A builder of helical-bevel gearmotors supplies the lifts and transfer carriages of airport baggage halls. The airports buy by tender: the lowest price wins among offers that meet every limit, and their own fitters then look after the drives for years. The builder needs a servo motor that bolts to its gearbox and carries the first gear, with a holding brake and absolute position feedback.

A lift must stay where it is when power fails, and one person must be able to free it by hand; let go, it must hold again. Position must survive a power cut. Fitters must be able to change brake linings and position sensor with hand tools, from the rear, with the motor on its gearbox. The halls are full of dust and belt fluff. No more than two plug-in cables may lead to the motor, and the inverter must be warned before the winding overheats.

| Item | Target or limit |
|---|---|
| Volume | 1,500 a year |
| Torque | 21 N m at standstill, 16 N m continuous at 3,000 rpm, 75 N m for seconds |
| Supply | 400 V inverter |
| Gearbox flange | 200 across, rim 130 j6 x 3.5, four M10 on 165 |
| First gear | 24 teeth, module 1.25, 20°, helix 28° right-hand, shift 0.7, 30 wide, middle 38 ahead of flange face |
| Holding torque, power off | at least 25 N m, also with worn linings |
| Hand release | at most 100 N; survives 200 N |
| Position memory | at least 3,000 shaft turns |
| Room | 490 mm behind flange face; 140 above and 125 to either side of the axis |
| Mass | at most 30 kg |
| Bearing life | 20,000 h at 16 N m, 3,000 rpm |
| Surroundings | 40 °C, IP65, gear oil at the flange |
| Works price | at most 1,900 euros |

## Design

**What the gear does to the shaft**

The gear's pitch diameter is 24 × 1.25 / cos 28° = 34 mm. At 75 N m its teeth push with 75 / 0.017 = 4.4 kN along the pitch line, 1.8 kN outward and 2.3 kN along the shaft. The sideways total is 4.8 kN, on a gear that hangs ahead of its bearing. This load settles the front end. Heat settles the middle, and the fitters' access settles the rear.

**Torque without a fan, between four gearbox bolts**

A fan would hold more torque at speed, but fluff would block it, and it would have to fit in the 52 mm left behind the motor. So the housing sheds the heat alone.

The M10 bolts stand 82.5 from the axis. A housing 140 square would leave 12.5 beside their centres, hardly more than the nut seats' radius of 11, with no room for a root fillet. I take 126 square, which leaves 19.5. A stator 118 across and 78 in the bore fits inside.

Length then gives the torque. With a 170 stack, 21 N m is a shear of 21 / (2π × 0.0385² × 0.17) = 13 kPa in the air gap, and the peak is 47 kPa. Half the length would double both, too much for a closed motor. The winding is class H, with three thermistors that trip at 150 °C.

The housing is shrunk over the stack with 0.22 mm. Aluminium outgrows steel by about 0.14 at 130 °C, so 0.08 is left. A tab in a keyway clocks the stack.

**Six poles that turn smoothly**

The rotor carries 72 plain magnet blocks on flats, six to a pole in each half of the core. Curved magnets would need fewer pieces but special tooling. With 18 slots and six poles, cogging repeats every 20°, so the two halves are turned 10° against each other. The keyway sits 5° off a pole gap, so one lamination does for both halves, the rear half laid face down. At 340 sheets a motor, or 510,000 a year, a progressive die pays, and this saves a second one. A glass bandage holds the blocks, its edges clamped by two rings.

**A gear that overhangs by 59.5 mm**

The gear's middle is 59.5 ahead of the front bearing's, and the bearings are 275 apart. The bending moment is at most 4.8 kN × 59.5 mm + 2.3 kN × 17 mm = 325 N m, or 123 MPa in the 30 mm shaft. C45, hardened there and ground, yields only above 300 MPa, so it carries that as a single load. But the corner behind the bearing, of radius 0.8, and the edges of the shrunk parts about double it, to some 240 MPa; fatigue there is to be worked out before release. A circlip groove beside the bearing would cut into this section, so a shrunk collar holds the inner ring instead. At the rear end of the gear's 22 mm journal, 4.8 kN × 15 mm + 39 N m = 111 N m makes 106 MPa. The brake holds the lift through the corner there. Sharp, it would raise this stress about threefold; its radius of 0.8 about doubles it, to some 220 MPa, and the pinion's bore is bevelled by 1 to clear it. The corner's fatigue under frequent peaks is to be tested.

The front bearing, a 6306, takes all thrust, which keeps the gear in place as the shaft warms. At 16 N m it carries 1.24 kN across and 0.5 kN along, equal to about 1.7 kN. Rated at 28 kN, it lasts (28 / 1.7)³ = 4,500 million turns, or 25,000 h. The rear 6205 floats against a wave washer.

The pinion is 16MnCr5, hobbed and case hardened, and shrunk on a 22 mm journal. At the loosest fit, 0.019 mm, the shrink alone carries over 110 N m; key and circlip back it up. Ground flanks would run quieter, but price decides for flanks as hobbed, with 0.12 of backlash for what the quench moves.

**Iron in front, aluminium behind**

The flange shield is grey iron, sand cast. An aluminium one would be lighter, but its 72 mm seat would open by about 0.06 mm over 80 K, under the bearing that carries the gear. Housing and rear shield are aluminium, about 3.5 kg together; in iron they would add nearly 6 kg and break the 30 kg limit.

The housing is extruded 6063, so one cheap die gives the walls, the grooves and the corner channels for four M6 tie rods. The rear shield, cover, encoder cup and plug housing are A356, gravity die cast: 1,500 a year is few for high-pressure dies. They need about 1° of draft, and stock wherever they seat or seal.

**A brake that closes when power goes**

The brake sits behind the rear bearing. Ahead of the rotor it would be out of the fitters' reach. Six springs of about 178 N press an armature on a disc with two friction rings, 62 to 92 across: 2 × 0.4 × 1,070 N × 0.0385 m = 33 N m. When the gap has worn from 0.3 to 0.8, the springs have lost a twelfth and 30 N m is left. The hand release's return springs take off up to 1 N m.

Four sleeves set the gap, guide the armature and take its torque. Four small screws shut the brake into a cartridge that is gauged and tried on the bench. The coil is tapped: 5.6 A through 400 turns pulls in, then 0.32 A through all 2,250 holds. I estimate 1.7 kN of pull across the worn gap, against 980 N of spring; this is still to be tested.

**Opening it by hand**

Two studs run from the armature out through the cover to a yoke that straddles the encoder's turret. Its pivots lie 10 from the studs, and the middle of the rod's grip 140 from the pivots. Lifting there takes 1,130 N × 9.1 / 140 = 73 N before friction, and return springs take the yoke back. At 200 N on the grip's end the 6 mm rod sees 14.6 N m at its socket, or 690 MPa, so it is hardened 42CrMo4, which yields at about 900. The yoke's 4 × 12 band is twisted by 8 N m on either side, about 160 MPa of shear, which the same steel carries even unhardened.

Upright, the rod with its grip would reach 165 above the axis; level, 165 to the side. Both break the room limits. Leaning 41° from upright, it reaches 129 up and 114 out. The rear may reach 125 °C and heats the rod, which could burn a hand if it were bare. So a silicone grip, 6 thick and 70 long, is bonded over it, tip included. The grip's surface is to be measured on a hot motor, as it warms through in time.

The yoke has 2 mm of play, of which 1.5 is left when the linings are due. Wear would use it up only at a gap of 2.3. I expect the coil to fail to open the brake from about 2, so an overdue brake stays shut. Only 0.3 mm then keeps the lift from dropping, so this is to be tested before release, with a cold coil at the highest mains voltage; if the brake still opens near 2.3, the yoke needs more play, and longer holes for the studs, on which it would jam as it swings further.

**Encoder outermost, two cables**

The encoder is a bought optical unit that counts 4,096 turns. Its 1:10 taper locks in the shaft's end, and a spring-sheet ring keeps its case from turning. It stands on a turret, away from the brake's heat, under a separate cup with three screws, so it comes off without touching the hand release.

Motor and brake share one power socket on top. The thermistors' leads go through the encoder's cable, so a second socket is enough. Connectors under the cover let the brake out without cutting a lead.

**Order of assembly and service**

The rotor is built complete in the flange shield, gear included, with each press acting on a bare shaft end or an inner ring. The wound housing is lowered over it, then come rear shield, tie-rod nuts, brake hub, brake cartridge, cover, yoke, encoder, cup and plug housing.

For new linings the fitter takes off cup, encoder, yoke and cover, then four M5 screws. The cartridge opens by its own four small screws, and a new disc goes in with its linings bonded on. The price of this order is that the encoder's offset must be stored again. With the brake out nothing holds the lift, so it must stand on props or its stops from before the first screw until that offset is stored.

**Check against the brief**

- Torque: by the sums above, shaft and pinion fit carry 75 N m; fatigue at the journal's corner and at the front bearing is to be tested. The temperatures at 21 N m and at 16 N m with 3,000 rpm, in 40 °C air, are to be tested, as is the peak.
- 400 V supply: to be tested. I estimate 270 V induced at full speed.
- Flange and gear: met in size. The teeth's strength at 75 N m is to be calculated with the mating gear. Tooth accuracy after hardening is to be measured; noise is the weak spot.
- Holding torque: met at a friction of 0.4, 32 N m new and 29 worn; each brake is tried on the bench, where it must show 29 N m new to keep 25 worn.
- Hand release: 73 N before friction, whose share is to be tested; 200 N met in the rod's shank and the yoke, to be tested at the rod's threaded end.
- Position memory: met, 4,096 turns.
- Room: met, 438 behind the flange face, 129 above, 114 to the side.
- Mass: met, 27 kg estimated.
- Bearing life: met for fatigue, 25,000 h. Grease life is to be tested.
- IP65 and gear oil: to be tested. The seals are FKM, as the rear may reach 125 °C. The encoder is good to 115 °C, so its temperature must be measured too; above that, a unit rated higher is needed.
- Service from the rear, two cables: met. Overheat warning: met for slow heating, at 150 °C against class H's 180; the thermistors' lag at 75 N m is to be tested, and limits how long the inverter may give it. The encoder's cone must go in clean and dry.
- Price: not costed, so the 1,900 euros stay open until parts and labour are priced. The extruded housing, the single rotor lamination, the plain magnet blocks and the unground gear flanks serve it.

design.py (build123d, millimetres) builds the pieces and their assembly, and ends with product, the parts list, where each made piece names the folder of its shop programs. Its other words: bodies: what moves as one, the first standing still; joins: how the copies of a body hold; joints: a tree, each at 0 in the pose drawn; after: joints that move first; stops: copies that meet at the end of a range; followers: pushed along until they touch; springs: their two ends; cables: drawn only; order: each copy with the way it comes from, and how far; show: about six seconds of the product at work; stands: false if it is held, hung or bolted down; mounted: what a wall, door or bench holds; part_of: the larger machine; in_place: wound, tied or threaded where it sits; yearly: how many are made in a year; spec: the ratings, loads, sizes and flows of such a product; drives: what moves each axis; tools: tool points with their payload; tolerances: datums, sizes and fits that matter, by piece. Part 1 of 3:

FILE: design.py
"""Six-pole servo motor of 21 N m standstill torque and 3000 rpm, with gearbox flange, pinion, spring brake, hand release and absolute encoder.

It has no fan, so the torque that it holds without a pause falls with speed, to about 16 N m at 3000 rpm; it gives 75 N m for seconds.
Pieces on the shaft's axis have z along it toward the rear and y up. A station (..._AT) is a distance behind the flange face.
Angles about the axis run from +x to +y, so 90 is straight up.
"""
import math

from build123d import *


# ---- Shop sizes
DRAFT = 1
POCKET_DRAFT = 2
BLEND = 1.6  # inside corners of the die castings
IRON_STOCK, ALLOY_STOCK = 2, 1.5
LEAD_IN = 0.6
EDGE_BREAK = 0.4  # on the shields' edges that a hand meets
SPIGOT_PLAY = 0.08
PITCH = {3: 0.5, 4: 0.7, 5: 0.8, 6: 1, 20: 1.5}
CLEARANCE = {3: 3.4, 4: 4.5, 5: 5.5, 6: 6.6}
GASKET_T, GASKET_SEAT, GASKET_ROOM = 1, 0.8, 0.25  # each lies in a recess, so that its screws clamp metal on metal

# ---- Flange shield: mates with the 200 input flange of a size 77 gearbox (rim 130 j6, four M10 on 165)
FLANGE_D, FLANGE_T, FLANGE_BEVEL = 200, 10, 2
BOLT_CIRCLE, BOLT_HOLE = 165, 11
SPOT_D, SPOT_DEPTH = 22, 1.5  # seats of the nuts
RIM_D, RIM_BORE, RIM_H = 130, 120, 3.5
RIM_BAND = (-0.011, 0.014)  # j6
NOSE_D, NOSE_H = 58, 8.5
DISH_D, DISH_DEPTH = 78, 6
RELIEF_W, RELIEF_L, RELIEF_CORNER, RELIEF_R, RELIEF_FLOOR, RELIEF_ANGLE = 13, 19, 4.5, 46, 9, 242
SEAL = (30, 47, 7)  # DIN 3760, with its lip toward the gear oil
SEAL_AT = -8
THROAT_D, RECESS_D, RECESS_AT = 42, 62, 8  # room for the bearing collar and the inner ring
FRONT_BEARING = (30, 72, 19)  # 6306
FRONT_BEARING_AT = 12
FRONT_BOSS_D, FRONT_BOSS_END, FRONT_WEB_END = 84, 38.5, 18
FRONT_RIB_T, FRONT_RIB_END = 6, 30
BORE_CLIP_GROOVE, BORE_CLIP_SLOT, BORE_CLIP_T = 75, 2.65, 2.5  # DIN 472
FRONT_SHIM = (56, 72, 0.5)  # DIN 988, picked to leave the outer ring no play against the circlip

# ---- Housing
HOUSING_W, HOUSING_BEVEL = 126, 8.5
HOUSING_AT, HOUSING_L = 34, 238
GROOVES, GROOVE_FIRST, GROOVE_PITCH, GROOVE_W, GROOVE_DEPTH = 3, 43.5, 4.3, 2, 1.5
HOUSING_WALL, CHANNEL_FILLET = 4.5, 2  # corner channels for the tie rods
FRONT_BORE, STATOR_D = 117, 118  # the stator stops on the step between them
REGISTER_D, REGISTER_L, BORE_MOUTH = 121, 9, 1.5  # for the spigots, with long lead-ins for their O-rings
LOCK_W, LOCK_R, LOCK_ANGLE, LOCK_PLAY = 6, 60, 70, 0.1  # the laminations' tab clocks the stator in this keyway
SPIGOT_L, SPIGOT_BORE = 8, 106
ORING_CORD, ORING_DEPTH, ORING_SLOT, ORING_FROM = 2.5, 2, 3.4, 2
TIE_D, TIE_PITCH, TIE_L, TIE_NUT_THREAD = 6, 95, 288, 9
TIE_FOOT, TIE_THREAD = 12, 14  # a rod seats on the run-out of its own thread, as a stud does, and the hole is tapped deeper
DOWEL_D, DOWEL_L, DOWEL_DEPTH, DOWEL_PLAY = 3, 10, 5.5, 0.05
DOWEL_SPOT = (26, -59.5)
LABEL_W, LABEL_L, LABEL_T, LABEL_AT = 60, 40, 0.25, 73

# ---- Stator
SHEET = 0.5
STACK_AT, STACK_L = 68, 170
STATOR_BORE = 78
STATOR_SHRINK = 0.22  # the housing goes on at 180 C; at 130 C in service 0.08 is left, which holds ten times the peak torque
SEAMS, SEAM_D, SEAM_DEPTH, SEAM_ANGLE = 6, 3, 1, 30  # grooves behind the teeth, in which the pressed stack is welded
SLOTS, TOOTH_W, SLOT_MOUTH, SLOT_FROM, SLOT_TO, SLOT_FILLET = 18, 6.4, 2.4, 40.2, 52, 2
LINER_T, LINER_CUFF, LINER_PLAY, LINER_MOUTH = 0.25, 3, 0.03, 3
WEDGE_T, WEDGE_LAP = 0.35, 4
HEAD_ID, HEAD_OD, HEAD_GAP, HEAD_L, HEAD_FILLET = 84, 110, 4, 22, 5
THERMISTOR_D, THERMISTOR_L, THERMISTOR_ANGLES = 3, 9, (174, 214, 254)

# ---- Rotor
POLES, BLOCKS, STAGGER = 6, 6, 10
MAGNET_W, MAGNET_T, FLAT_W = 4.8, 3, 4.9
MAGNET_L = 84.5  # two leave 1 of the stack free, which may be a sheet short
LAND_H = 0.8  # the lands between the poles locate the blocks
ROTOR_D, CROWN_R = 76, 25  # over the magnets; radius of a pole's crown under them
WINDOW_FROM, WINDOW_TO, WINDOW_ANGLE, WINDOW_FILLET = 22, 33, 48, 1.5
BANDAGE_T, GLUE_LINE = 0.35, 0.02
END_HUB, END_RIM, END_LAND, END_L, LIP_OD, LIP_ID, END_SHRINK = 6, 7, 2, 11, 74, 68, 0.08
RING_L, RING_WALL, RING_SHRINK = 8, 1, 0.06

# ---- Shaft
SHAFT_FRONT, SHAFT_END = -57.5, 357
JOURNAL_D, NECK_D, NECK_END = 22, 28, -16
TRACK_D = SEAL[0] - 0.03  # within the seal's h11, and the front bearing passes over it without scoring it
CENTRE_D, CENTRE_PILOT, CENTRE_DEPTH = 5.3, 2.5, 5.5  # DIN 332 A
FRONT_STEP_D, COLLAR_D, COLLAR_L, CORE_D, REAR_STEP_D, HUB_BORE = 38, 41, 6, 35, 32, 20
BEARING_TIGHT, CORE_TIGHT, HUB_PLAY = 0.01, 0.05, 0.01
GEAR_TIGHT = 0.03  # at the loose end of its tolerance this fit alone carries 112 N m, and the key only backs it up
SEAT_BAND, JOURNAL_BAND = (0.002, 0.011), (0.028, 0.037)  # over the nominal size: k5 in both bearings, r5 in the pinion
SHOULDER_FILLET = 0.8  # behind the pinion and the front bearing
RETAINER_D, RETAINER_L, RETAINER_SHRINK = 40, 11, 0.06
# The socket mates with the encoder's taper shaft 9.25, 1:10, with its central M5 screw (as on ECN/EQN 1300); it is bored to a plug gauge
TAPER_D, TAPER_L, TAPER = 9.25, 9, 1 / 10
TAPER_PILOT, TAPER_PILOT_L, ENCODER_SCREW_D, ENCODER_THREAD = 8, 10, 5, 23
KEY_DEPTHS = {4: (2.5, 1.6), 6: (3.5, 2.8)}  # by the key's height, DIN 6885-3 and DIN 6885-1: in the shaft, in the hub
KEY_BEVEL, KEYWAY_FILLET = 0.4, 0.5
PINION_KEY = (6, 4, 25)  # width, height, length; the low form leaves 1.2 tooth depths of rim
CORE_KEY, HUB_KEY = (6, 6, 160), (6, 6, 20)  # the core is pressed on, so its key is a small one that clocks the laminations
# DIN 471 by shaft: thickness, groove, lug, back, gap
CIRCLIPS = {20: (1.2, 19, 4, 2.6, 3.6), 22: (1.2, 21, 4.2, 2.8, 3.6)}
CLIP_PLAY = 0.1

# ---- Pinion and flinger
PINION_AT, PINION_W, PINION_BEVEL, PINION_MOUTH = -53, 30, 1.5, 1  # both mouths of its bore clear the shaft's fillet, so it fits either way round
PINION_TEETH, PINION_MODULE, PINION_HELIX, PINION_SHIFT = 24, 1.25, 28, 0.7
PRESSURE_ANGLE = 20
BACKLASH = 0.12  # room for what the quench moves: a gear grinder would finish and crown the flanks, here they stay as hobbed
FLINGER_D, FLINGER_T, FLINGER_HUB_D, FLINGER_L, FLINGER_AT, FLINGER_TIGHT = 44.5, 1, 33, 4, -13, 0.04

# ---- Rear shield; lengths from its joint with the housing
SHIELD_L, EAR_FROM, COLLAR_FROM, REAR_D = 67, 31, 61, 148
EAR = [(40, 56), (40, 70), (54, 70), (63, 63.5), (66, 56), (66, 40), (56, 40)]
FLUTE_W, FLUTE_DEPTH = 3.2, 1  # the housing's grooves, flatter here so that the die has no thin blades
EAR_HOLE, EAR_HOLE_DEPTH = (45, 58), 6  # x and z of the outer earthing thread, M4
PAD_W, PAD_L, PAD_END, PAD_Y, PAD_CORNER = 72, 71, 60.5, 62, 5.5
WEB_FROM, WEB_TO, BRAKE_BORE = 32, 40, 115
REAR_BEARING = (25, 52, 15)  # 6205
REAR_BOSS_D, REAR_BOSS_FROM, SHAFT_HOLE = 65, 14, 27
WAVE_OD, WAVE_ID, WAVE_T, WAVE_H = 51.6, 43.5, 0.6, 2.4
SHIM_ID, SHIM_OD, SHIM_T = 42, 51.8, 0.5  # keeps the wave washer off the aluminium; the seat's grease holds both while the shield goes on
PILOT_D, PILOT_L = 139, 3  # centres the cover
TIE_WASHER_T, TIE_SEAT, TIE_COUNTERBORE, CORNER_DEPTH, CORNER_WALL = 1.6, 28, 15, 19, 5.5
TIE_SEAL_CORD, TIE_SEAL_D, TIE_SEAL_DEPTH = 1.5, 8.3, 2  # O-rings shut the corner channels off from the brake
SCREW_BOSS_D, SCREW_BOSS_FROM, REAR_RIB_T, REAR_RIB_FROM = 12, 18, 5, 22
LEAD_SLOT_W, LEAD_SLOT_L, LEAD_SLOT_Z, LEAD_SLOT_FLOOR = 32, 12, 25, 48
BRAKE_LEAD_HOLE, BRAKE_LEAD_Z, EARTH_SPOT, EARTH_THREAD, EARTH_WASHER = 8, 49, (14, 36), 7.5, (4.4, 7.6, 0.9)
DUCT_D, DUCT_DEPTH, DUCT_ANGLE = 4.8, 12, 154  # for the thermistor leads
DUCT_SLEEVE, DUCT_SLEEVE_FROM = (3, 5, 28), 31  # keeps them off disc and armature
DUCT_LEAD_PITCH = 2  # where they leave the magnet's notch, behind the shield's pilot

# ---- Connectors on the end of the rear shield, so that brake and cover come off without cutting a lead
CONNECTOR_R, CONNECTOR_T, CONNECTOR_FOOT_T, CONNECTOR_THREAD = 62, 6.5, 1.5, 5.5
CONNECTOR_BACK, CONNECTOR_MOUTH, CONNECTOR_SCREW, CONNECTOR_END, CONNECTOR_NOSE = 7.5, -6.5, 11.5, 15.5, 6  # along it, from its middle
POLE_FIRST, POLE_PITCH = 6, 3
BRAKE_CONNECTOR_ANGLE, THERMISTOR_CONNECTOR_ANGLE = 66, 179

# ---- Brake
LEVER_ANGLE = 49  # the brake's own x axis points at the release rod
PLATE_D, PLATE_BORE, PLATE_T = 114, 56, 2.8
PLATE_SCREW_ANGLES, PLATE_SCREW_L, PLATE_THREAD, PLATE_SCREW_WAY = (25, 135, 205, 315), 25, 9, 4  # they shut the brake into a cartridge
SUNK_HEAD, SUNK_BY = 6.72, 0.1  # ISO 10642 M3
PLATE_DOWEL_R, PLATE_DOWEL_ANGLE, PLATE_DOWEL_DEPTH, PLATE_DOWEL_HOLE = 53, 230, 7.5, 3.2  # clocks the cartridge in the shield
DISC_D, DISC_T, LINING_BORE, LINING_T, LINING_BOND = 92, 2.8, 62, 2, 0.05
SPLINE_TEETH, SPLINE_MODULE, SPLINE_L, SPLINE_PLAY = 24, 1.5, 14, 0.1
HUB_D, HUB_L, HUB_AT = 31, 24, 313
ARMATURE_D, ARMATURE_BORE, ARMATURE_T, AIR_GAP = 113, 42, 7.6, 0.3  # the linings may wear until the gap, read as the stroke of the studs, is 0.8
BODY_L, BODY_BORE, BODY_PLAY = 25, 33, 0.1
COIL_ID, COIL_OD, COIL_DEPTH, RESIN_T, INSULATOR_T, COIL_LEAD_ANGLE = 60, 84, 17, 1, 0.5, 15
COIL_LEAD_D, COIL_LEAD_PITCH, COIL_LEAD_DEPTH = 1.5, 2.4, 14.5
DAM_T, DAM_SQUEEZE = 2, 0.4  # shuts the notch of the coil's leads while the resin is poured
BRAKE_R = 51  # screws, studs, ducts
BRAKE_SCREW_ANGLE, BRAKE_SCREW_L, BRAKE_THREAD = -15, 55, 14
SLEEVE_D, SLEEVE_SEAT, SLEEVE_TIGHT, NOTCH_W, LEAD_NOTCH_W = 9, 5, 0.03, 9.3, 8
SPRINGS, SPRING_R, SPRING_POCKET, SPRING_D, SPRING_WIRE, SPRING_COILS, SPRING_FITTED, SPRING_FREE = 6, 49.5, 10.5, 10, 1.8, 6.5, 20, 26
STUD_D, STUD_L, STUD_FOOT, STUD_THREAD = 5, 65, 6.5, 16  # DIN 939

# ---- Encoder
ENCODER_D, ENCODER_L, ENCODER_GAP, ENCODER_SHAFT_D, ENCODER_SHAFT_L, ENCODER_SCREW_L = 50, 33, 2, 12, 29, 50
ARM_R, ARM_W, ARM_T, ARM_TAB, ARM_ANGLE = 31, 5, 0.4, 8, 30  # a ring of spring sheet, stiff only against turning
ARM_FOOT_D, ARM_FLOAT = 6, 1.5  # it stands on two feet, so that the encoder follows the shaft this far forward, and freely back
ENCODER_PLUG, ENCODER_PLUG_R, ENCODER_PLUG_ANGLE = (5, 12, 4), 15, 160
SENSOR_PLUG, SENSOR_PLUG_R, SENSOR_PLUG_ANGLE = (4, 5, 4), 17, 202  # the encoder passes the thermistors' two leads on into its cable

# ---- Rear cover; lengths from its rim
COVER_L, COVER_WALL, COVER_EAR_L, COVER_FILLET = 26, 4.5, 19, 3
TURRET_D, TURRET_BORE, TURRET_END, LEDGE_BORE, LEDGE_TOP = 82, 72, 41, 56, 27  # carries the encoder, away from the brake's heat, and its cup
COVER_SCREWS, COVER_SCREW_L, COVER_THREAD, COVER_SPOT_D = (116, 116), 30, 13, 10
COVER_RECESS_D = 156  # for the gasket; the ears bear outside it
STUD_SEAL_CORD, STUD_SEAL_D, STUD_SEAL_DEPTH = 2, 8.2, 2.6  # O-rings
STUD_BOSS_D, STUD_BOSS_GAP = 13, 0.3  # the magnet's back keeps them in their pockets
LUG_W, LUG_H, LUG_PLAY, OUTER_LUG_T, REST_D, REST_SPOT = 12, 13, 1, 6.5, 10, (45, 34)  # the forks for the yoke's pivots, and its rests

# ---- Encoder cup, which goes on after the hand release is set and comes off without it; lengths from its joint with the cover
CUP_D, CUP_L, CUP_WALL, CUP_FLANGE_T = 68, 58, 4, 5
CUP_SCREW_R, CUP_SCREW_ANGLES, CUP_SCREW_L, CUP_THREAD, CUP_LOBE = 46, (0, 130, 230), 12, 8.5, 5  # uneven, so that it fits one way only
SIGNAL_ANGLE, SIGNAL_Z, SIGNAL_PAD_R, SIGNAL_PAD_W, SIGNAL_THREAD, SIGNAL_DEPTH = 135, 38, 39, 28, 20, 14
SIGNAL_HEX, SIGNAL_HEX_T, SIGNAL_STUB = 24, 5, 6.5  # M23 socket that screws in with M20 x 1.5
SIGNAL_D, SIGNAL_H, SIGNAL_REACH = 26, 26, 30

# ---- Hand release
YOKE_T, YOKE_BAND, YOKE_LIFT = 12, 4, 1
ARCH_CENTRE, ARCH_R, LEG_ANGLE = 58, 29, 20
YOKE_BOSS_D, YOKE_BOSS_FROM, YOKE_BOSS_TO, YOKE_BOSS_BEVEL = 13, 74, 92, 1.5
EYE_D, EYE_HOLE, EYE_POCKET, EYE_POCKET_DEPTH, RIDGE_R, RIDGE_H = 15, 7, 9.6, 7, 6, 2.5
EYE_STRETCH, EYE_HOLE_BACK = 2, 0.5  # room for spring and stud as the yoke swings
PIVOT_OFFSET, PIVOT_D, PIVOT_L, PIVOT_PLAY, PIVOT_HEAD, TAIL_W = 10, 6, 28, 0.1, (9, 2), 14
E_CLIP, E_CLIP_SLOT = (5, 11, 0.7), 0.75  # DIN 6799; the yoke comes off when the linings are renewed
# The nuts set the play. Wear would use it up at a gap of 2.3, but the coil no longer opens the brake from about 2: a worn brake fails shut
RELEASE_PLAY, WASHER_D, WASHER_T = 2, 15, 2
RETURN_D, RETURN_WIRE, RETURN_COILS, RETURN_FREE = 9, 0.8, 5, 20
ROD_D, ROD_TIP, ROD_BEVEL = 6, 161, 0.6
GRIP_D, GRIP_L, GRIP_CAP, GRIP_FILLET = 18, 70, 4, 3  # keeps the hand off the hot rod
ROD_SOCKET, ROD_PLAY, ROD_THREAD_D, ROD_THREAD, ROD_RELIEF = 10, 0.1, 5, 8, (3.9, 1.6)  # the plain shank takes the bending

# ---- Plug housing and power socket; y from the housing's front face, z from its foot
PLUG_AT, PLUG_W, PLUG_H, PLUG_STRAIGHT, PLUG_WALL, PLUG_FRONT_WALL, PLUG_FILLET = 288, 55, 63.5, 14, 3.5, 5, 4
FOOT_T, FOOT_STEP, FOOT_LOBE, FOOT_SCREW_X, FOOT_SCREW_Y, FOOT_THREAD = 4, 4.5, 4.5, 26.5, (-9, 38.5), 7.1
FOOT_GASKET_T, FOOT_RECESS, FOOT_RECESS_FRONT = 2, 1.6, -3.5  # the gasket is also the leads' grommet
PHASE_LEAD_D, PHASE_LEAD_X, PHASE_LEAD_Y = 3, (0, 8.5, 12.5), 10.5
PHASE_WINDOW, BRAKE_WINDOW, EARTH_WINDOW = (18, 7), 6, 10  # its holes pass the leads with their contacts crimped on
LOOP_Y, LOOP_TOP = 23.5, 58  # each lead lies in a loop, so that it reaches 60 or more out of the window
COLUMN_X = 17.5  # columns that carry the socket's threads
WINDOW_W, WINDOW_H, WINDOW_R, WINDOW_DEPTH = 25, 38, 3.5, 7
SOCKET_Z, SOCKET_SCREWS, SOCKET_THREAD = 35.5, (45, 48), 8.5
SOCKET_RECESS = (35, 48, 6)  # for the gasket
SOCKET_FLANGE, SOCKET_LOBE, SOCKET_LOBE_T = (53, 56, 4), 4.5, 6
SOCKET_COLLAR, SOCKET_SHELL, SOCKET_MOUTH = (40, 49, 8), (33, 44, 17), (21, 33)
INSERT_BACK, INSERT_SUNK, INSERT_KEY = 8, 9, (1.2, 4)
POWER_PINS = [(4.5, 10.7), (4.5, 0), (4.5, -10.7), (-6, 7)]  # U, V, W, earth
SMALL_PINS = [(-4.5, -2), (-6.5, -7.5), (-4.5, -12.5), (-4.5, 12.5)]  # the brake coil's start, tap and end, and a spare
POWER_PIN_D, SMALL_PIN_D = 3, 1.6
TAG_T, TAG_OFFSET, TAG_H = 0.8, 7, 12

# ---- Stations that follow from the sizes
SHIELD_AT = HOUSING_AT + HOUSING_L
TIE_FOOT_THREAD = TIE_FOOT + PITCH[TIE_D]  # with its run-out
STACK_END = STACK_AT + STACK_L
SHEETS = round(STACK_L / SHEET)
PINION_END = PINION_AT + PINION_W
FRONT_BEARING_END = FRONT_BEARING_AT + FRONT_BEARING[2]
BORE_CLIP_END = FRONT_BEARING_END + FRONT_SHIM[2] + BORE_CLIP_T
RETAINER_AT = FRONT_BEARING_AT - RETAINER_L
REAR_BEARING_AT = SHIELD_AT + WEB_FROM - REAR_BEARING[2]
SEAT_FLOOR = WEB_FROM + WAVE_H + SHIM_T
PLATE_AT = SHIELD_AT + WEB_TO
DISC_AT = PLATE_AT + PLATE_T + LINING_T + LINING_BOND
ARMATURE_AT = DISC_AT + DISC_T + LINING_BOND + LINING_T
BODY_AT = ARMATURE_AT + ARMATURE_T + AIR_GAP
BODY_END = BODY_AT + BODY_L
STUD_AT = ARMATURE_AT + ARMATURE_T - STUD_FOOT
SLEEVE_L = BODY_AT + SLEEVE_SEAT - PLATE_AT - PLATE_T
COVER_AT = SHIELD_AT + SHIELD_L
PILOT_END = COVER_AT + PILOT_L
CUP_AT = COVER_AT + TURRET_END
ENCODER_END = SHAFT_END + ENCODER_GAP + ENCODER_L
YOKE_AT = COVER_AT + COVER_L + YOKE_LIFT + YOKE_T / 2
WASHER_AT = YOKE_AT + YOKE_T / 2 + RIDGE_H + RELEASE_PLAY
RETURN_FITTED = EYE_POCKET_DEPTH + RIDGE_H + RELEASE_PLAY
RIDGE_Z = YOKE_T / 2 + RIDGE_H - RIDGE_R
RELEASE_SWING = round(math.degrees(math.asin((RELEASE_PLAY + AIR_GAP + RIDGE_Z) / math.hypot(PIVOT_OFFSET, RIDGE_Z)) - math.atan(RIDGE_Z / PIVOT_OFFSET)), 2)
KEYWAYS = [(JOURNAL_D, PINION_AT + PINION_W / 2, PINION_KEY), (CORE_D, STACK_AT + STACK_L / 2, CORE_KEY), (HUB_BORE, HUB_AT + HUB_L / 2, HUB_KEY)]
FOOT_SCREWS = [(side * FOOT_SCREW_X, y) for y in FOOT_SCREW_Y for side in (-1, 1)]
LEAD_ANGLE = 90 - LEVER_ANGLE  # straight up, in the brake's frame

ON_BASE = (Align.CENTER, Align.CENTER, Align.MIN)
HANGING = (Align.CENTER, Align.CENTER, Align.MAX)


def tan(degrees):
    return math.tan(math.radians(degrees))


def polar(r, degrees):
    return r * math.cos(math.radians(degrees)), r * math.sin(math.radians(degrees))


def corners(width, height):
    return [(sx * width / 2, sy * height / 2) for sx, sy in ((1, 1), (-1, 1), (-1, -1), (1, -1))]


def outline(points, plane=Plane.XY):
    """A face through (u, v) corners; a third number rounds that corner."""
    with BuildSketch() as face:
        with BuildLine():
            Polyline(*[p[:2] for p in points], close=True)
        make_face()
        for u, v, radius in [p for p in points if len(p) == 3]:
            fillet(face.vertices().sort_by_distance((u, v, 0))[0], radius)
    return plane * face.sketch


def section(points):
    """Half a section through the axis, by (radius, z) corners."""
    return outline(points, Plane.XZ)


def hole(d, depth):
    Cylinder(d / 2, depth, align=HANGING, mode=Mode.SUBTRACT)


def tapped(size, depth):
    """A blind thread, drilled two pitches deeper."""
    hole(size, depth)
    hole(size - PITCH[size], depth + 2 * PITCH[size])


def broken_mouth(d):
    """The chamfer at the mouth of a hole."""
    Cone(d / 2, d / 2 + 2 * EDGE_BREAK, 2 * EDGE_BREAK, mode=Mode.SUBTRACT)


def facing(point, normal):
    return Plane(origin=point, z_dir=normal).location


def spigot(face, way, bore=REGISTER_D):
    """(radius, z) corners of a spigot with its O-ring groove, from the joint face outward."""
    r, floor = (bore - SPIGOT_PLAY) / 2, bore / 2 - ORING_DEPTH
    steps = [(r, 0), (r, ORING_FROM), (floor, ORING_FROM), (floor, ORING_FROM + ORING_SLOT), (r, ORING_FROM + ORING_SLOT), (r, SPIGOT_L - LEAD_IN),
             (r - LEAD_IN, SPIGOT_L)]
    return [(radius, face + way * z) for radius, z in steps]


def bevelled_square(inset=0.0):
    """The housing's outline, or a line that far inside it."""
    half = HOUSING_W / 2 - inset
    flat = HOUSING_W / 2 - HOUSING_BEVEL - inset * tan(22.5)
    eighth = [(half, -flat), (half, flat)]
    return outline([(x * c - y * s, x * s + y * c) for c, s in ((1, 0), (0, 1), (-1, 0), (0, -1)) for x, y in eighth])


def side_grooves(width, depth):
    """Three with round floors beside each corner of the housing's outline."""
    with BuildSketch() as grooves:
        with PolarLocations(HOUSING_W / 2 + width - depth, 4):
            with Locations(*[(0, side * (GROOVE_FIRST + k * GROOVE_PITCH)) for side in (-1, 1) for k in range(GROOVES)]):
                SlotOverall(2 * width, width)
    return grooves.sketch


def corner_channels(wall):
    with BuildSketch() as channels:
        add(bevelled_square(wall))
        Circle(HOUSING_W / 2, mode=Mode.SUBTRACT)
        fillet(channels.vertices(), CHANNEL_FILLET)
    return channels.sketch


def ears():
    with BuildSketch() as four:
        for sx, sy in corners(2, 2):
            add(outline([(sx * x, sy * y) for x, y in (EAR if sx * sy < 0 else EAR[::-1])]))
    return four.sketch


def over_ears(inset):
    """A line that far inside the outline over all four ears."""
    with BuildSketch() as over:
        add(outline([(sx * x, sy * y) for sx, sy in corners(2, 2) for x, y in EAR[2:5][::-round(sx * sy)]]))
        offset(amount=-inset, kind=Kind.INTERSECTION)
    return over.sketch


def gear_face(teeth, module, helix=0, shift=0, backlash=0.0, grown=0.0):
    """Involute teeth across the axis, the first on +x; grown makes the mating hole, whose own teeth stop short of the hob's root fillets."""
    pitch = teeth * module / math.cos(math.radians(helix)) / 2
    pressure = math.atan(tan(PRESSURE_ANGLE) / math.cos(math.radians(helix)))
    base, tip, root = pitch * math.cos(pressure), pitch + module * (1 + shift) + 2 * grown, pitch - module * (1.25 - shift) + 9 * grown

    def flank(r, tooth, side):
        roll = math.acos(min(base / r, 1))
        half = (math.pi / 2 + 2 * shift * tan(PRESSURE_ANGLE)) / teeth + (grown - backlash / 2) / pitch + math.tan(pressure) - pressure - math.tan(roll) + roll
        return polar(r, 360 * tooth / teeth + side * math.degrees(half))

    with BuildSketch() as face:
        with BuildLine():
            for k in range(teeth):
                ThreePointArc(flank(root, k, -1), flank((root + tip) / 2, k, -1), flank(tip, k, -1))
                ThreePointArc(flank(tip, k, -1), polar(tip, 360 * k / teeth), flank(tip, k, 1))
                ThreePointArc(flank(tip, k, 1), flank((root + tip) / 2, k, 1), flank(root, k, 1))
                Line(flank(root, k, 1), flank(root, k + 1, -1))
        make_face()
    return face.sketch


def radial_strip(width, reach, angle=0):
    return Rot(0, 0, angle) * outline([(0, -width / 2), (reach, -width / 2), (reach, width / 2), (0, width / 2)])


def keyway_floor(bore, key):
    """How far a hub's keyway reaches from the axis."""
    return bore / 2 + KEY_DEPTHS[key[1]][1]


def keyway(bore, key, angle=0):
    return radial_strip(key[0], keyway_floor(bore, key), angle)


def tube(bore, outside, length):
    with BuildPart() as piece:
        with BuildSketch():
            Circle(outside / 2)
            Circle(bore / 2, mode=Mode.SUBTRACT)
        extrude(amount=length)
    return piece.part


# ======== Flange shield


def flange_casting():
    """Grey iron, parted at the back of the disc."""
    s, top = IRON_STOCK, HOUSING_AT + SPIGOT_L + IRON_STOCK
    nose_foot = NOSE_D / 2 - s * (DISH_D - NOSE_D) / 2 / (DISH_DEPTH + NOSE_H)
    boss_top, seat, throat, rough = FRONT_BOSS_END + s, FRONT_BEARING[1] / 2 - s, THROAT_D / 2 - s, REGISTER_D / 2 + s
    dish = [(0, -NOSE_H - s), (nose_foot, -NOSE_H - s), (DISH_D / 2, DISH_DEPTH, 5), (RIM_BORE / 2 - 0.5, 0.5, 2)]
    rim = [(RIM_BORE / 2 + 0.4, -RIM_H - s), (RIM_D / 2 + s, -RIM_H - s), (RIM_D / 2 + s + 0.5, -s, 2)]
    disc = [(FLANGE_D / 2 + s, -s), (FLANGE_D / 2 + s + 0.4, FLANGE_T), (0, FLANGE_T)]
    rough_spigot = [(0, HOUSING_AT), (rough + 0.3, HOUSING_AT), (rough, top), (0, top)]
    shoulder = FRONT_BEARING_AT + s  # with stock, so that all of the outer ring's shoulder is turned
    rough_bores = [(0, -NOSE_H - s), (throat, -NOSE_H - s), (throat - 0.8, FLANGE_T), (throat - 0.6, shoulder), (seat - 1, shoulder, 3), (seat, boss_top)]
    trough = [(FRONT_BOSS_D / 2 - 0.4, boss_top), (FRONT_BOSS_D / 2, FRONT_RIB_END), (SPIGOT_BORE / 2 - 0.3, FRONT_RIB_END), (SPIGOT_BORE / 2 + 0.2, top),
              (0, top)]
    with BuildPart() as casting:
        revolve(section(dish + rim + disc), axis=Axis.Z)
        body = Plane.XY.offset(FLANGE_T) * bevelled_square(-(HOUSING_AT - FLANGE_T) * tan(DRAFT))
        extrude(body, amount=HOUSING_AT + s - FLANGE_T, dir=(0, 0, 1), taper=DRAFT)
        fillet([e for e in casting.edges().filter_by(GeomType.LINE) if abs(e.center().Z - FLANGE_T) < 0.01], 3)
        revolve(section(rough_spigot), axis=Axis.Z)
        revolve(section(rough_bores + trough), axis=Axis.Z, mode=Mode.SUBTRACT)
        # four bays between the ribs of the bearing boss
        with BuildPart(mode=Mode.SUBTRACT) as bays:
            with BuildSketch(Plane.XY.offset(FRONT_RIB_END)) as plan:
                Circle(SPIGOT_BORE / 2 - 0.3)
                Circle(FRONT_BOSS_D / 2, mode=Mode.SUBTRACT)
                for angle in (45, -45):
                    Rectangle(SPIGOT_BORE + 2, FRONT_RIB_T, rotation=angle, mode=Mode.SUBTRACT)
                fillet(plan.vertices(), 3.5)
            extrude(amount=FRONT_WEB_END - FRONT_RIB_END, taper=POCKET_DRAFT)
            fillet(bays.edges().group_by(Axis.Z)[0], 2.5)
    return casting.part


def make_flange_shield():
    seat, seal, rim, edge, lead = FRONT_BEARING[1] / 2, SEAL[1] / 2, RIM_D / 2, FLANGE_D / 2, LEAD_IN
    trough, seal_floor = (FRONT_BOSS_D + SPIGOT_BORE) / 4, SEAL_AT + SEAL[2]
    seal_seat = [(THROAT_D / 2, seal_floor), (seal, seal_floor), (seal, -NOSE_H + lead), (seal + lead, -NOSE_H)]
    dish = [(DISH_D / 2, -NOSE_H), (RIM_BORE / 2 - EDGE_BREAK, 2 * EDGE_BREAK - RIM_H), (RIM_BORE / 2 + EDGE_BREAK, -RIM_H)]
    gearbox_side = [*dish, (rim - lead, -RIM_H), (rim, -RIM_H + lead), (rim, 0), (edge - lead, 0), (edge, lead)]
    bevel = [(edge, FLANGE_T - FLANGE_BEVEL), (edge - 2 * FLANGE_BEVEL, FLANGE_T + FLANGE_BEVEL)]
    motor_side = [(edge - 2 * FLANGE_BEVEL, HOUSING_AT), *spigot(HOUSING_AT, 1), (trough, HOUSING_AT + SPIGOT_L), (trough, FRONT_BOSS_END)]
    bearing_seat = [(seat + lead, FRONT_BOSS_END), (seat, FRONT_BOSS_END - lead), (seat, FRONT_BEARING_AT)]
    recess = [(RECESS_D / 2, FRONT_BEARING_AT), (RECESS_D / 2, RECESS_AT), (THROAT_D / 2, RECESS_AT)]
    with BuildPart() as shield:
        add(flange_casting())
        revolve(section(seal_seat + gearbox_side + bevel + motor_side + bearing_seat + recess), axis=Axis.Z, mode=Mode.INTERSECT)
        with Locations((0, 0, BORE_CLIP_END)):
            hole(BORE_CLIP_GROOVE, BORE_CLIP_SLOT)
        with Locations((0, 0, FLANGE_T)), PolarLocations(BOLT_CIRCLE / 2, 4):
            hole(BOLT_HOLE, FLANGE_T)
            hole(SPOT_D, SPOT_DEPTH)
            broken_mouth(SPOT_D)
        with PolarLocations(BOLT_CIRCLE / 2, 4), Locations(facing((0, 0, 0), (0, 0, -1)), (0, 0, FLANGE_T - SPOT_DEPTH)):
            broken_mouth(BOLT_HOLE)
        with Locations(*[(x, y, HOUSING_AT) for x, y in corners(TIE_PITCH, TIE_PITCH)]):
            tapped(TIE_D, TIE_THREAD)
        with Locations((*DOWEL_SPOT, HOUSING_AT)):
            hole(DOWEL_D + DOWEL_PLAY, DOWEL_DEPTH)
        with BuildSketch(Plane.XY.offset(RELIEF_FLOOR)):  # relief in the dish
            with PolarLocations(RELIEF_R, 1, start_angle=RELIEF_ANGLE):
                RectangleRounded(RELIEF_L, RELIEF_W, RELIEF_CORNER)
        extrude(amount=-RELIEF_FLOOR - RIM_H, mode=Mode.SUBTRACT)
    return shield.part


# ======== Housing and stator


def housing_profile(bore):
    with BuildSketch() as profile:
        add(bevelled_square())
        fillet(profile.vertices(), 3)
        add(side_grooves(GROOVE_W, GROOVE_DEPTH), mode=Mode.SUBTRACT)
        add(corner_channels(HOUSING_WALL), mode=Mode.SUBTRACT)
        Circle(bore / 2, mode=Mode.SUBTRACT)
    return profile.sketch


def register(face, way, bore):
    """(radius, z) corners of the seat for a shield's spigot, from the joint face inward."""
    r = REGISTER_D / 2
    return [(radius, face + way * z) for radius, z in ((r + LEAD_IN, 0), (r, BORE_MOUTH), (r, REGISTER_L), (bore / 2, REGISTER_L + 2 * BORE_MOUTH))]


STACK_FROM = STACK_AT - HOUSING_AT


def make_housing():
    step = [(FRONT_BORE / 2, STACK_FROM), (STATOR_D / 2, STACK_FROM)]
    with BuildPart() as housing:
        extrude(housing_profile(FRONT_BORE), amount=HOUSING_L, dir=(0, 0, 1))
        revolve(section([(0, 0), *register(0, 1, FRONT_BORE), *step, *register(HOUSING_L, -1, STATOR_D)[::-1], (0, HOUSING_L)]), axis=Axis.Z,
                mode=Mode.SUBTRACT)
        extrude(radial_strip(LOCK_W, LOCK_R, LOCK_ANGLE), amount=HOUSING_L, dir=(0, 0, 1), mode=Mode.SUBTRACT)
        with Locations(facing((*DOWEL_SPOT, 0), (0, 0, -1)), facing((*DOWEL_SPOT, HOUSING_L), (0, 0, 1))):
            hole(DOWEL_D, DOWEL_DEPTH)
    return housing.part


def slot_half(r, inset):
    """Half the width of a slot, between teeth with parallel sides."""
    return r * tan(180 / SLOTS) - (TOOTH_W / 2 + inset) / math.cos(math.pi / SLOTS)


def slot_corners(inset=0.0):
    """The body of the slot on +x, or a line that far inside it."""
    start, end = SLOT_FROM + inset, SLOT_TO - inset
    near, far = slot_half(start, inset), slot_half(end, inset)
    return [(start, -near), (end, -far, SLOT_FILLET - inset), (end, far, SLOT_FILLET - inset), (start, near)]


LINED = LINER_PLAY + LINER_T


def wedge_section():
    """A channel that lies on the liner's lips, with its legs inside the liner's walls."""
    base, tips, inner = SLOT_FROM + LINED, SLOT_FROM + LINED + WEDGE_LAP, LINED + WEDGE_T
    half = [(r, slot_half(r, inset)) for r, inset in ((base, LINED), (tips, LINED), (tips, inner), (base + WEDGE_T, inner))]
    return outline([(r, -y) for r, y in half] + half[::-1])


def make_stator_lamination():
    with BuildPart() as sheet:
        with BuildSketch():
            Circle((STATOR_D + STATOR_SHRINK) / 2)
            with PolarLocations((STATOR_D + SEAM_D) / 2 - SEAM_DEPTH, SEAMS, start_angle=SEAM_ANGLE):
                Circle(SEAM_D / 2, mode=Mode.SUBTRACT)
            add(radial_strip(LOCK_W - LOCK_PLAY, LOCK_R - LOCK_PLAY, LOCK_ANGLE))
            Circle(STATOR_BORE / 2, mode=Mode.SUBTRACT)
            slot = outline(slot_corners())
            with PolarLocations(0, SLOTS):
                add(slot, mode=Mode.SUBTRACT)
            with PolarLocations(SLOT_FROM, SLOTS):
                Rectangle(2 * (SLOT_FROM - STATOR_BORE / 2 + 1), SLOT_MOUTH, mode=Mode.SUBTRACT)
        extrude(amount=SHEET)
    return sheet.part


def make_slot_liner():
    """Its lips turn in under the tips of the teeth."""
    with BuildPart() as liner:
        with BuildSketch():
            add(outline(slot_corners(LINER_PLAY)))
            add(outline(slot_corners(LINED)), mode=Mode.SUBTRACT)
            add(radial_strip(LINER_MOUTH, SLOT_FROM + WEDGE_LAP), mode=Mode.SUBTRACT)
        extrude(amount=STACK_L + 2 * LINER_CUFF)
    return liner.part


def make_slot_wedge():
    with BuildPart() as wedge:
        extrude(wedge_section(), amount=STACK_L + 2 * LINER_CUFF, dir=(0, 0, 1))
    return wedge.part


def make_winding():
    """Three phases in star, each of three coils with 24 turns; the wires of each slot and of each laced head are drawn as one body"""
    with BuildPart() as winding:
        with BuildSketch(Plane.XY.offset(-HEAD_GAP - HEAD_FILLET)):
            bundle = outline(slot_corners(LINED)) - wedge_section()
            with PolarLocations(0, SLOTS):
                add(bundle)
        extrude(amount=STACK_L + 2 * (HEAD_GAP + HEAD_FILLET))
        for near, far in ((-HEAD_GAP, -HEAD_L), (STACK_L + HEAD_GAP, STACK_L + HEAD_L)):
            revolve(section([(HEAD_ID / 2, near), (HEAD_OD / 2, near, HEAD_FILLET - 2), (HEAD_OD / 2, far, HEAD_FILLET), (HEAD_ID / 2, far, HEAD_FILLET)]),
                    axis=Axis.Z)
        with Locations(*[(*polar((HEAD_ID + HEAD_OD) / 4, a), STACK_L + HEAD_L) for a in THERMISTOR_ANGLES]):
            hole(THERMISTOR_D, THERMISTOR_L - 1)
    return winding.part


def make_thermistor():
    with BuildPart() as bead:
        Cylinder(THERMISTOR_D / 2, THERMISTOR_L, align=ON_BASE)
    return bead.part


def make_tie_rod():
    with BuildPart() as rod:
        Cylinder(TIE_D / 2, TIE_L, align=ON_BASE)
        chamfer(rod.edges().filter_by(GeomType.CIRCLE), LEAD_IN)
    return rod.part


def make_label():
    with BuildPart() as label:
        with BuildSketch():
            RectangleRounded(LABEL_W, LABEL_L, 1.5)
        extrude(amount=LABEL_T)
    return label.part


# ======== Rotor

FLAT_STEP = 2 * math.degrees(math.atan(FLAT_W / 2 / CROWN_R))
CROWN_CENTRE = ROTOR_D / 2 - (CROWN_R + MAGNET_T + 2 * GLUE_LINE) / math.cos(math.radians(FLAT_STEP / 2))


def rotor_corners(crown=CROWN_R, land=0.0):
    """The rim of a rotor lamination: six flats to each crowned pole, with a step up to the land at each end."""
    reach, points = crown / math.cos(math.radians(FLAT_STEP / 2)), []
    for pole in range(POLES):
        turn = 360 * pole / POLES + STAGGER / 2
        flats = [Vector(polar(CROWN_CENTRE, turn)) + Vector(polar(reach, turn + (k - BLOCKS / 2) * FLAT_STEP)) for k in range(BLOCKS + 1)]
        first, last = [Vector(polar(land, turn + side * (BLOCKS - 1) / 2 * FLAT_STEP)) for side in (-1, 1)]
        points += [flats[0] + first, *flats, flats[-1] + last] if land else flats
    return [(p.X, p.Y) for p in points]


def window_corners(pole):
    turn, foot = 360 * pole / POLES + STAGGER / 2, WINDOW_FROM / math.cos(math.radians(WINDOW_ANGLE / 2))
    return [(*polar(r, turn + a), WINDOW_FILLET) for r, a in ((foot, -WINDOW_ANGLE / 2), (WINDOW_TO, 0), (foot, WINDOW_ANGLE / 2))]


def make_rotor_lamination():
    """The keyway lies half the stagger off a pole gap, so that the half stack laid face down is turned by all of it."""
    with BuildPart() as sheet:
        with BuildSketch():
            add(outline(rotor_corners(land=LAND_H)))
            Circle(CORE_D / 2, mode=Mode.SUBTRACT)
            add(keyway(CORE_D, CORE_KEY, 90), mode=Mode.SUBTRACT)
            for pole in range(POLES):
                add(outline(window_corners(pole)), mode=Mode.SUBTRACT)
        extrude(amount=SHEET)
    return sheet.part


def make_magnet():
    with BuildPart() as magnet:
        Box(MAGNET_T, MAGNET_W, MAGNET_L, align=(Align.MIN, Align.CENTER, Align.CENTER))
    return magnet.part


END_BORE = CORE_D + CORE_TIGHT - END_SHRINK


def make_end_plate():
    """Shrunk on against the core, wherever that ends, with z = 0; its lip carries the bandage's edge, and takes the balancing drill."""
    bore, lip = END_BORE / 2, LIP_OD / 2
    rim = [(bore + LEAD_IN, 0), (ROTOR_D / 2, 0), (ROTOR_D / 2, END_LAND), (lip, 2 * END_LAND), (lip, END_L)]
    dish = [(LIP_ID / 2, END_L), (LIP_ID / 2, END_RIM), (COLLAR_D / 2 + 2, END_HUB), (bore + LEAD_IN, END_HUB), (bore, END_HUB - LEAD_IN), (bore, LEAD_IN)]
    with BuildPart() as plate:
        revolve(section(rim + dish), axis=Axis.Z)
    return plate.part


def make_bandage():
    """The tape lies on the magnets, and its resin makes the rotor round."""
    edge = [(LIP_OD / 2, END_L), (LIP_OD / 2, 2 * END_LAND), (ROTOR_D / 2, END_LAND)]
    front, rear = [(r, -z) for r, z in edge], [(r, STACK_L + z) for r, z in edge[::-1]]
    inside = [*front, (ROTOR_D / 2, 0), (0, 0), (0, STACK_L), (ROTOR_D / 2, STACK_L), *rear]
    with BuildPart() as bandage:
        revolve(section(inside + [(r + BANDAGE_T, z) for r, z in (front + rear)[::-1]]), axis=Axis.Z)
        for half in range(2):
            over_magnets = outline(rotor_corners(CROWN_R + MAGNET_T + GLUE_LINE), Plane.XY.offset(half * STACK_L / 2).rotated((0, 0, -half * STAGGER)))
            extrude(over_magnets, amount=STACK_L / 2, dir=(0, 0, 1), mode=Mode.SUBTRACT)
    return bandage.part


RING_BORE = LIP_OD + 2 * BANDAGE_T - RING_SHRINK


def make_securing_ring():
    """z = 0 is its outer end."""
    bore = RING_BORE / 2
    with BuildPart() as ring:
        revolve(section([(LIP_ID / 2, 0), (bore + RING_WALL, 0), (bore + RING_WALL, RING_L), (bore + LEAD_IN / 2, RING_L), (bore, RING_L - LEAD_IN),
                         (bore, RING_WALL), (LIP_ID / 2, RING_WALL)]), axis=Axis.Z)
    return ring.part


# Each step of the shaft: diameter, and the station at which it ends.
SHAFT_STEPS = [
    (JOURNAL_D + GEAR_TIGHT, PINION_END),  # pinion
    (NECK_D, NECK_END),
    (TRACK_D, RETAINER_AT),  # flinger and seal
    (FRONT_BEARING[0] + BEARING_TIGHT, FRONT_BEARING_END),  # collar and 6306
    (FRONT_STEP_D, STACK_AT - END_HUB - COLLAR_L),
    (COLLAR_D, STACK_AT - END_HUB),
    (CORE_D + CORE_TIGHT, STACK_END + END_HUB + 6),  # core and end plates
    (REAR_STEP_D, REAR_BEARING_AT),
    (REAR_BEARING[0] + BEARING_TIGHT, HUB_AT),  # 6205
    (HUB_BORE - HUB_PLAY, SHAFT_END),  # brake hub
]
# Each circlip groove: shaft size, and the station of its front flank.
SHAFT_GROOVES = [(JOURNAL_D, PINION_AT - CIRCLIPS[JOURNAL_D][0] - CLIP_PLAY), (HUB_BORE, HUB_AT + HUB_L)]


def shaft_corners():
    """(radius, z) from the pinion end to the encoder end; each step that something is pushed over has a lead-in."""
    points, start, before = [], SHAFT_FRONT, 0
    for (d, end), (after, _) in zip(SHAFT_STEPS, [*SHAFT_STEPS[1:], (0, 0)]):
        r = d / 2
        if d - before < 1:
            points.append((r, start))
        elif before == NECK_D:  # a long cone, for the seal's lip
            points.append((r, start + 2.5))
        else:
            points += [(r - LEAD_IN, start), (r, start + LEAD_IN)]
        if d - after > 1:
            points += [(r, end - LEAD_IN), (r - LEAD_IN, end)]
        else:
            points.append((r, end, SHOULDER_FILLET) if end in (PINION_END, FRONT_BEARING_END) else (r, end))
        start, before = end, d
    return points


def taper_socket():
    """(radius, z) from the shaft's end inward; the 60 degree mouth leads the encoder in, and keeps the lathe's and grinder's centres off the cone."""
    mouth, floor = [(TAPER_D - TAPER * depth) / 2 for depth in (LEAD_IN, TAPER_L)]
    return [(mouth + LEAD_IN * tan(30), SHAFT_END), (mouth, SHAFT_END - LEAD_IN), (floor, SHAFT_END - TAPER_L)]


def key_seat(d, middle, height):
    return Plane((0, d / 2 - KEY_DEPTHS[height][0], middle), x_dir=(0, 0, 1), z_dir=(0, 1, 0))

def make_shaft():
    with BuildPart() as shaft:
        cone = (CENTRE_D - CENTRE_PILOT) / 2 / tan(30)
        socket = [*taper_socket(), (TAPER_PILOT / 2, SHAFT_END - TAPER_L), (TAPER_PILOT / 2, SHAFT_END - TAPER_PILOT_L), (0, SHAFT_END - TAPER_PILOT_L)]
        centre = [(0, SHAFT_FRONT + CENTRE_DEPTH), (CENTRE_PILOT / 2, SHAFT_FRONT + CENTRE_DEPTH), (CENTRE_PILOT / 2, SHAFT_FRONT + cone),
                  (CENTRE_D / 2, SHAFT_FRONT)]
        revolve(section(centre + shaft_corners() + socket), axis=Axis.Z)
        for size, at in SHAFT_GROOVES:
            t, floor = CIRCLIPS[size][:2]
            revolve(section([(floor / 2, at), (size, at), (size, at + t + CLIP_PLAY), (floor / 2, at + t + CLIP_PLAY)]), axis=Axis.Z, mode=Mode.SUBTRACT)
        for d, middle, (width, height, length) in KEYWAYS:
            with BuildSketch(key_seat(d, middle, height)):
                SlotOverall(length, width)
            extrude(amount=height, mode=Mode.SUBTRACT)
        with Locations((0, 0, SHAFT_END)):
            tapped(ENCODER_SCREW_D, ENCODER_THREAD)
    return shaft.part


RETAINER_BORE = FRONT_BEARING[0] + BEARING_TIGHT - RETAINER_SHRINK


def make_bearing_collar():
    """Its end at z = RETAINER_L lies against the inner ring."""
    bore, rim, lead = RETAINER_BORE / 2, RETAINER_D / 2, LEAD_IN
    with BuildPart() as collar:
        revolve(section([(bore, 0), (rim, 0), (rim, RETAINER_L - lead), (rim - lead, RETAINER_L), (bore + lead, RETAINER_L), (bore, RETAINER_L - lead)]),
                axis=Axis.Z)
    return collar.part


PINION_PITCH_D = PINION_TEETH * PINION_MODULE / math.cos(math.radians(PINION_HELIX))
PINION_D = PINION_PITCH_D + 2 * PINION_MODULE * (1 + PINION_SHIFT)


def pinion_keyway():
    half, floor = PINION_KEY[0] / 2, keyway_floor(JOURNAL_D, PINION_KEY)
    return outline([(0, -half), (floor, -half, KEYWAY_FILLET), (floor, half, KEYWAY_FILLET), (0, half)])


def make_pinion():
    twist = math.degrees(2 * PINION_W * tan(PINION_HELIX) / PINION_PITCH_D)
    bore, tip, mouth = JOURNAL_D / 2, PINION_D / 2, PINION_MOUTH
    with BuildPart() as pinion:
        add(Solid.extrude_linear_with_rotation(gear_face(PINION_TEETH, PINION_MODULE, PINION_HELIX, PINION_SHIFT, BACKLASH).face(), (0, 0, 0), (0, 0, PINION_W),
                                               twist))
        for face, way in ((0, 1), (PINION_W, -1)):
            revolve(section([(tip - PINION_BEVEL - 1, face - way), (tip + 1, face - way), (tip + 1, face + way * (PINION_BEVEL + 1))]), axis=Axis.Z,
                    mode=Mode.SUBTRACT)
        revolve(section([(0, 0), (bore + mouth, 0), (bore, mouth), (bore, PINION_W - mouth), (bore + mouth, PINION_W), (0, PINION_W)]), axis=Axis.Z,
                mode=Mode.SUBTRACT)
        extrude(pinion_keyway(), amount=PINION_W, dir=(0, 0, 1), mode=Mode.SUBTRACT)
    return pinion.part


FLINGER_BORE = TRACK_D - FLINGER_TIGHT


def make_flinger():
    bore, hub, disc = FLINGER_BORE / 2, FLINGER_HUB_D / 2, FLINGER_L - FLINGER_T
    with BuildPart() as flinger:
        revolve(section([(bore, 0), (hub - LEAD_IN, 0), (hub, LEAD_IN), (hub, disc, 1.5), (FLINGER_D / 2, disc), (FLINGER_D / 2, FLINGER_L),
                         (bore + LEAD_IN / 2, FLINGER_L), (bore, FLINGER_L - FLINGER_T)]), axis=Axis.Z)
    return flinger.part


# ======== Rear shield

BRAKE_SCREWS = [polar(BRAKE_R, BRAKE_SCREW_ANGLE + 90 * k) for k in range(4)]  # in the brake's frame
SHIELD_BRAKE_SCREWS = [polar(BRAKE_R, LEVER_ANGLE + BRAKE_SCREW_ANGLE + 90 * k) for k in range(4)]
SHIELD_PLATE_DOWEL = polar(PLATE_DOWEL_R, LEVER_ANGLE + PLATE_DOWEL_ANGLE)
PLUG_FROM = PLUG_AT - SHIELD_AT
PAD_THREADS = [(x, PLUG_FROM + y) for x, y in FOOT_SCREWS]
EAR_HOLE_Y = EAR[1][1] - (SHIELD_L + ALLOY_STOCK - EAR_HOLE[1]) * tan(DRAFT)
# Each connector's own x points at the notch from which its fixed leads come.
CONNECTORS = [Rot(0, 0, angle) * Pos(CONNECTOR_R, 0) * Rot(0, 0, turn) for angle, turn in ((BRAKE_CONNECTOR_ANGLE, 90), (THERMISTOR_CONNECTOR_ANGLE, -90))]
CONNECTOR_SCREWS = [tuple((place * Pos(CONNECTOR_SCREW, 0)).position)[:2] for place in CONNECTORS]


def shield_top(z):
    """The height of the cast top face, which rises with its draft."""
    return HOUSING_W / 2 + z * tan(DRAFT)


def foot_recess(inset=0.0):
    """The seat of the plug housing's gasket, or a line that far inside it."""
    with BuildSketch() as recess:
        add(round_backed(PLUG_W - 2 * inset, FOOT_RECESS_FRONT + inset))
        fillet(recess.vertices().group_by(Axis.Y)[0], PAD_CORNER - inset)
    return recess.sketch


def shield_casting():
    """Gravity die casting, parted at the back of the collar."""
    s, parting = ALLOY_STOCK, SHIELD_L + ALLOY_STOCK
    front, back, seat = -SPIGOT_L - s, parting + PILOT_L, REAR_BEARING[1] / 2 - s
    rough_spigot = [(0, front), (REGISTER_D / 2 + s, front), (REGISTER_D / 2 + s + 0.3, 0), (STATOR_D / 2, 0)]
    collar = [(STATOR_D / 2, COLLAR_FROM), (REAR_D / 2 - 0.2, COLLAR_FROM, 1.5), (REAR_D / 2, parting)]
    rough_pilot = [(PILOT_D / 2 + s + 0.2, parting, BLEND), (PILOT_D / 2 + s, back), (0, back)]
    lead_room = [(0, front), (SPIGOT_BORE / 2, front), (SPIGOT_BORE / 2 - 1.4, WEB_FROM, 3), (REAR_BOSS_D / 2 + 0.7, WEB_FROM, 3)]
    bearing_boss = [(REAR_BOSS_D / 2, REAR_BOSS_FROM - s), (seat, REAR_BOSS_FROM - s), (seat - 0.7, SEAT_FLOOR - s, 2), (0, SEAT_FLOOR - s)]
    brake_pocket = [(0, WEB_TO + s), (BRAKE_BORE / 2 - s - 1, WEB_TO + s, 2), (BRAKE_BORE / 2 - s, back), (0, back)]
    with BuildPart() as casting:
        extrude(Plane.XY.offset(parting) * bevelled_square(-parting * tan(DRAFT)), amount=parting + s, dir=(0, 0, -1), taper=DRAFT)
        extrude(Plane.XY.offset(parting) * ears(), amount=parting - EAR_FROM, dir=(0, 0, -1), taper=DRAFT)
        fillet([e for e in casting.edges(Select.NEW) if e.center().Z < SHIELD_L], BLEND)
        with BuildPart(mode=Mode.SUBTRACT):  # the die breaks the ears' front edges
            with Locations((0, 0, EAR_FROM - EDGE_BREAK)):
                Box(REAR_D, REAR_D, 3 * EDGE_BREAK, align=ON_BASE)
            tips = over_ears((parting - EAR_FROM) * tan(DRAFT) - EDGE_BREAK)
            extrude(Plane.XY.offset(EAR_FROM + 2 * EDGE_BREAK) * tips, amount=3 * EDGE_BREAK, dir=(0, 0, -1), taper=45, mode=Mode.SUBTRACT)
        # the housing's grooves run on to the ears
        extrude(Plane.XY.offset(-s) * side_grooves(FLUTE_W, FLUTE_DEPTH), amount=EAR_FROM - BLEND + s, dir=(0, 0, 1), taper=DRAFT / 2, mode=Mode.SUBTRACT)
        revolve(section(rough_spigot + collar + rough_pilot), axis=Axis.Z)
        revolve(section(lead_room + bearing_boss), axis=Axis.Z, mode=Mode.SUBTRACT)
        revolve(section(brake_pocket), axis=Axis.Z, mode=Mode.SUBTRACT)
        # the corners are cored from both ends, round the tie rods
        extrude(Plane.XY.offset(-s) * corner_channels(CORNER_WALL), amount=CORNER_DEPTH + s, dir=(0, 0, 1), taper=POCKET_DRAFT, mode=Mode.SUBTRACT)
        with Locations(*[(x, y, back) for x, y in corners(TIE_PITCH, TIE_PITCH)]):
            Cone(TIE_COUNTERBORE / 2 - 2 * s, TIE_COUNTERBORE / 2 - s, back - TIE_SEAT - s, align=HANGING, mode=Mode.SUBTRACT)
        # bosses for the brake's screws, each tied to the bearing boss by a rib
        with BuildSketch(Plane.XY.offset(WEB_FROM + 1)):
            with Locations(*SHIELD_BRAKE_SCREWS):
                Circle(SCREW_BOSS_D / 2 + 0.5)
        extrude(amount=SCREW_BOSS_FROM - WEB_FROM - 1, taper=POCKET_DRAFT)
        fillet(casting.edges(Select.NEW), BLEND)
        with BuildSketch(Plane.XY.offset(WEB_FROM + 1)):
            with PolarLocations((REAR_BOSS_D / 2 + BRAKE_R) / 2, 4, start_angle=LEVER_ANGLE + BRAKE_SCREW_ANGLE):
                Rectangle(BRAKE_R - REAR_BOSS_D / 2 + 4, REAR_RIB_T + 0.5)
        extrude(amount=REAR_RIB_FROM - WEB_FROM - 1, taper=POCKET_DRAFT)
    return casting.part
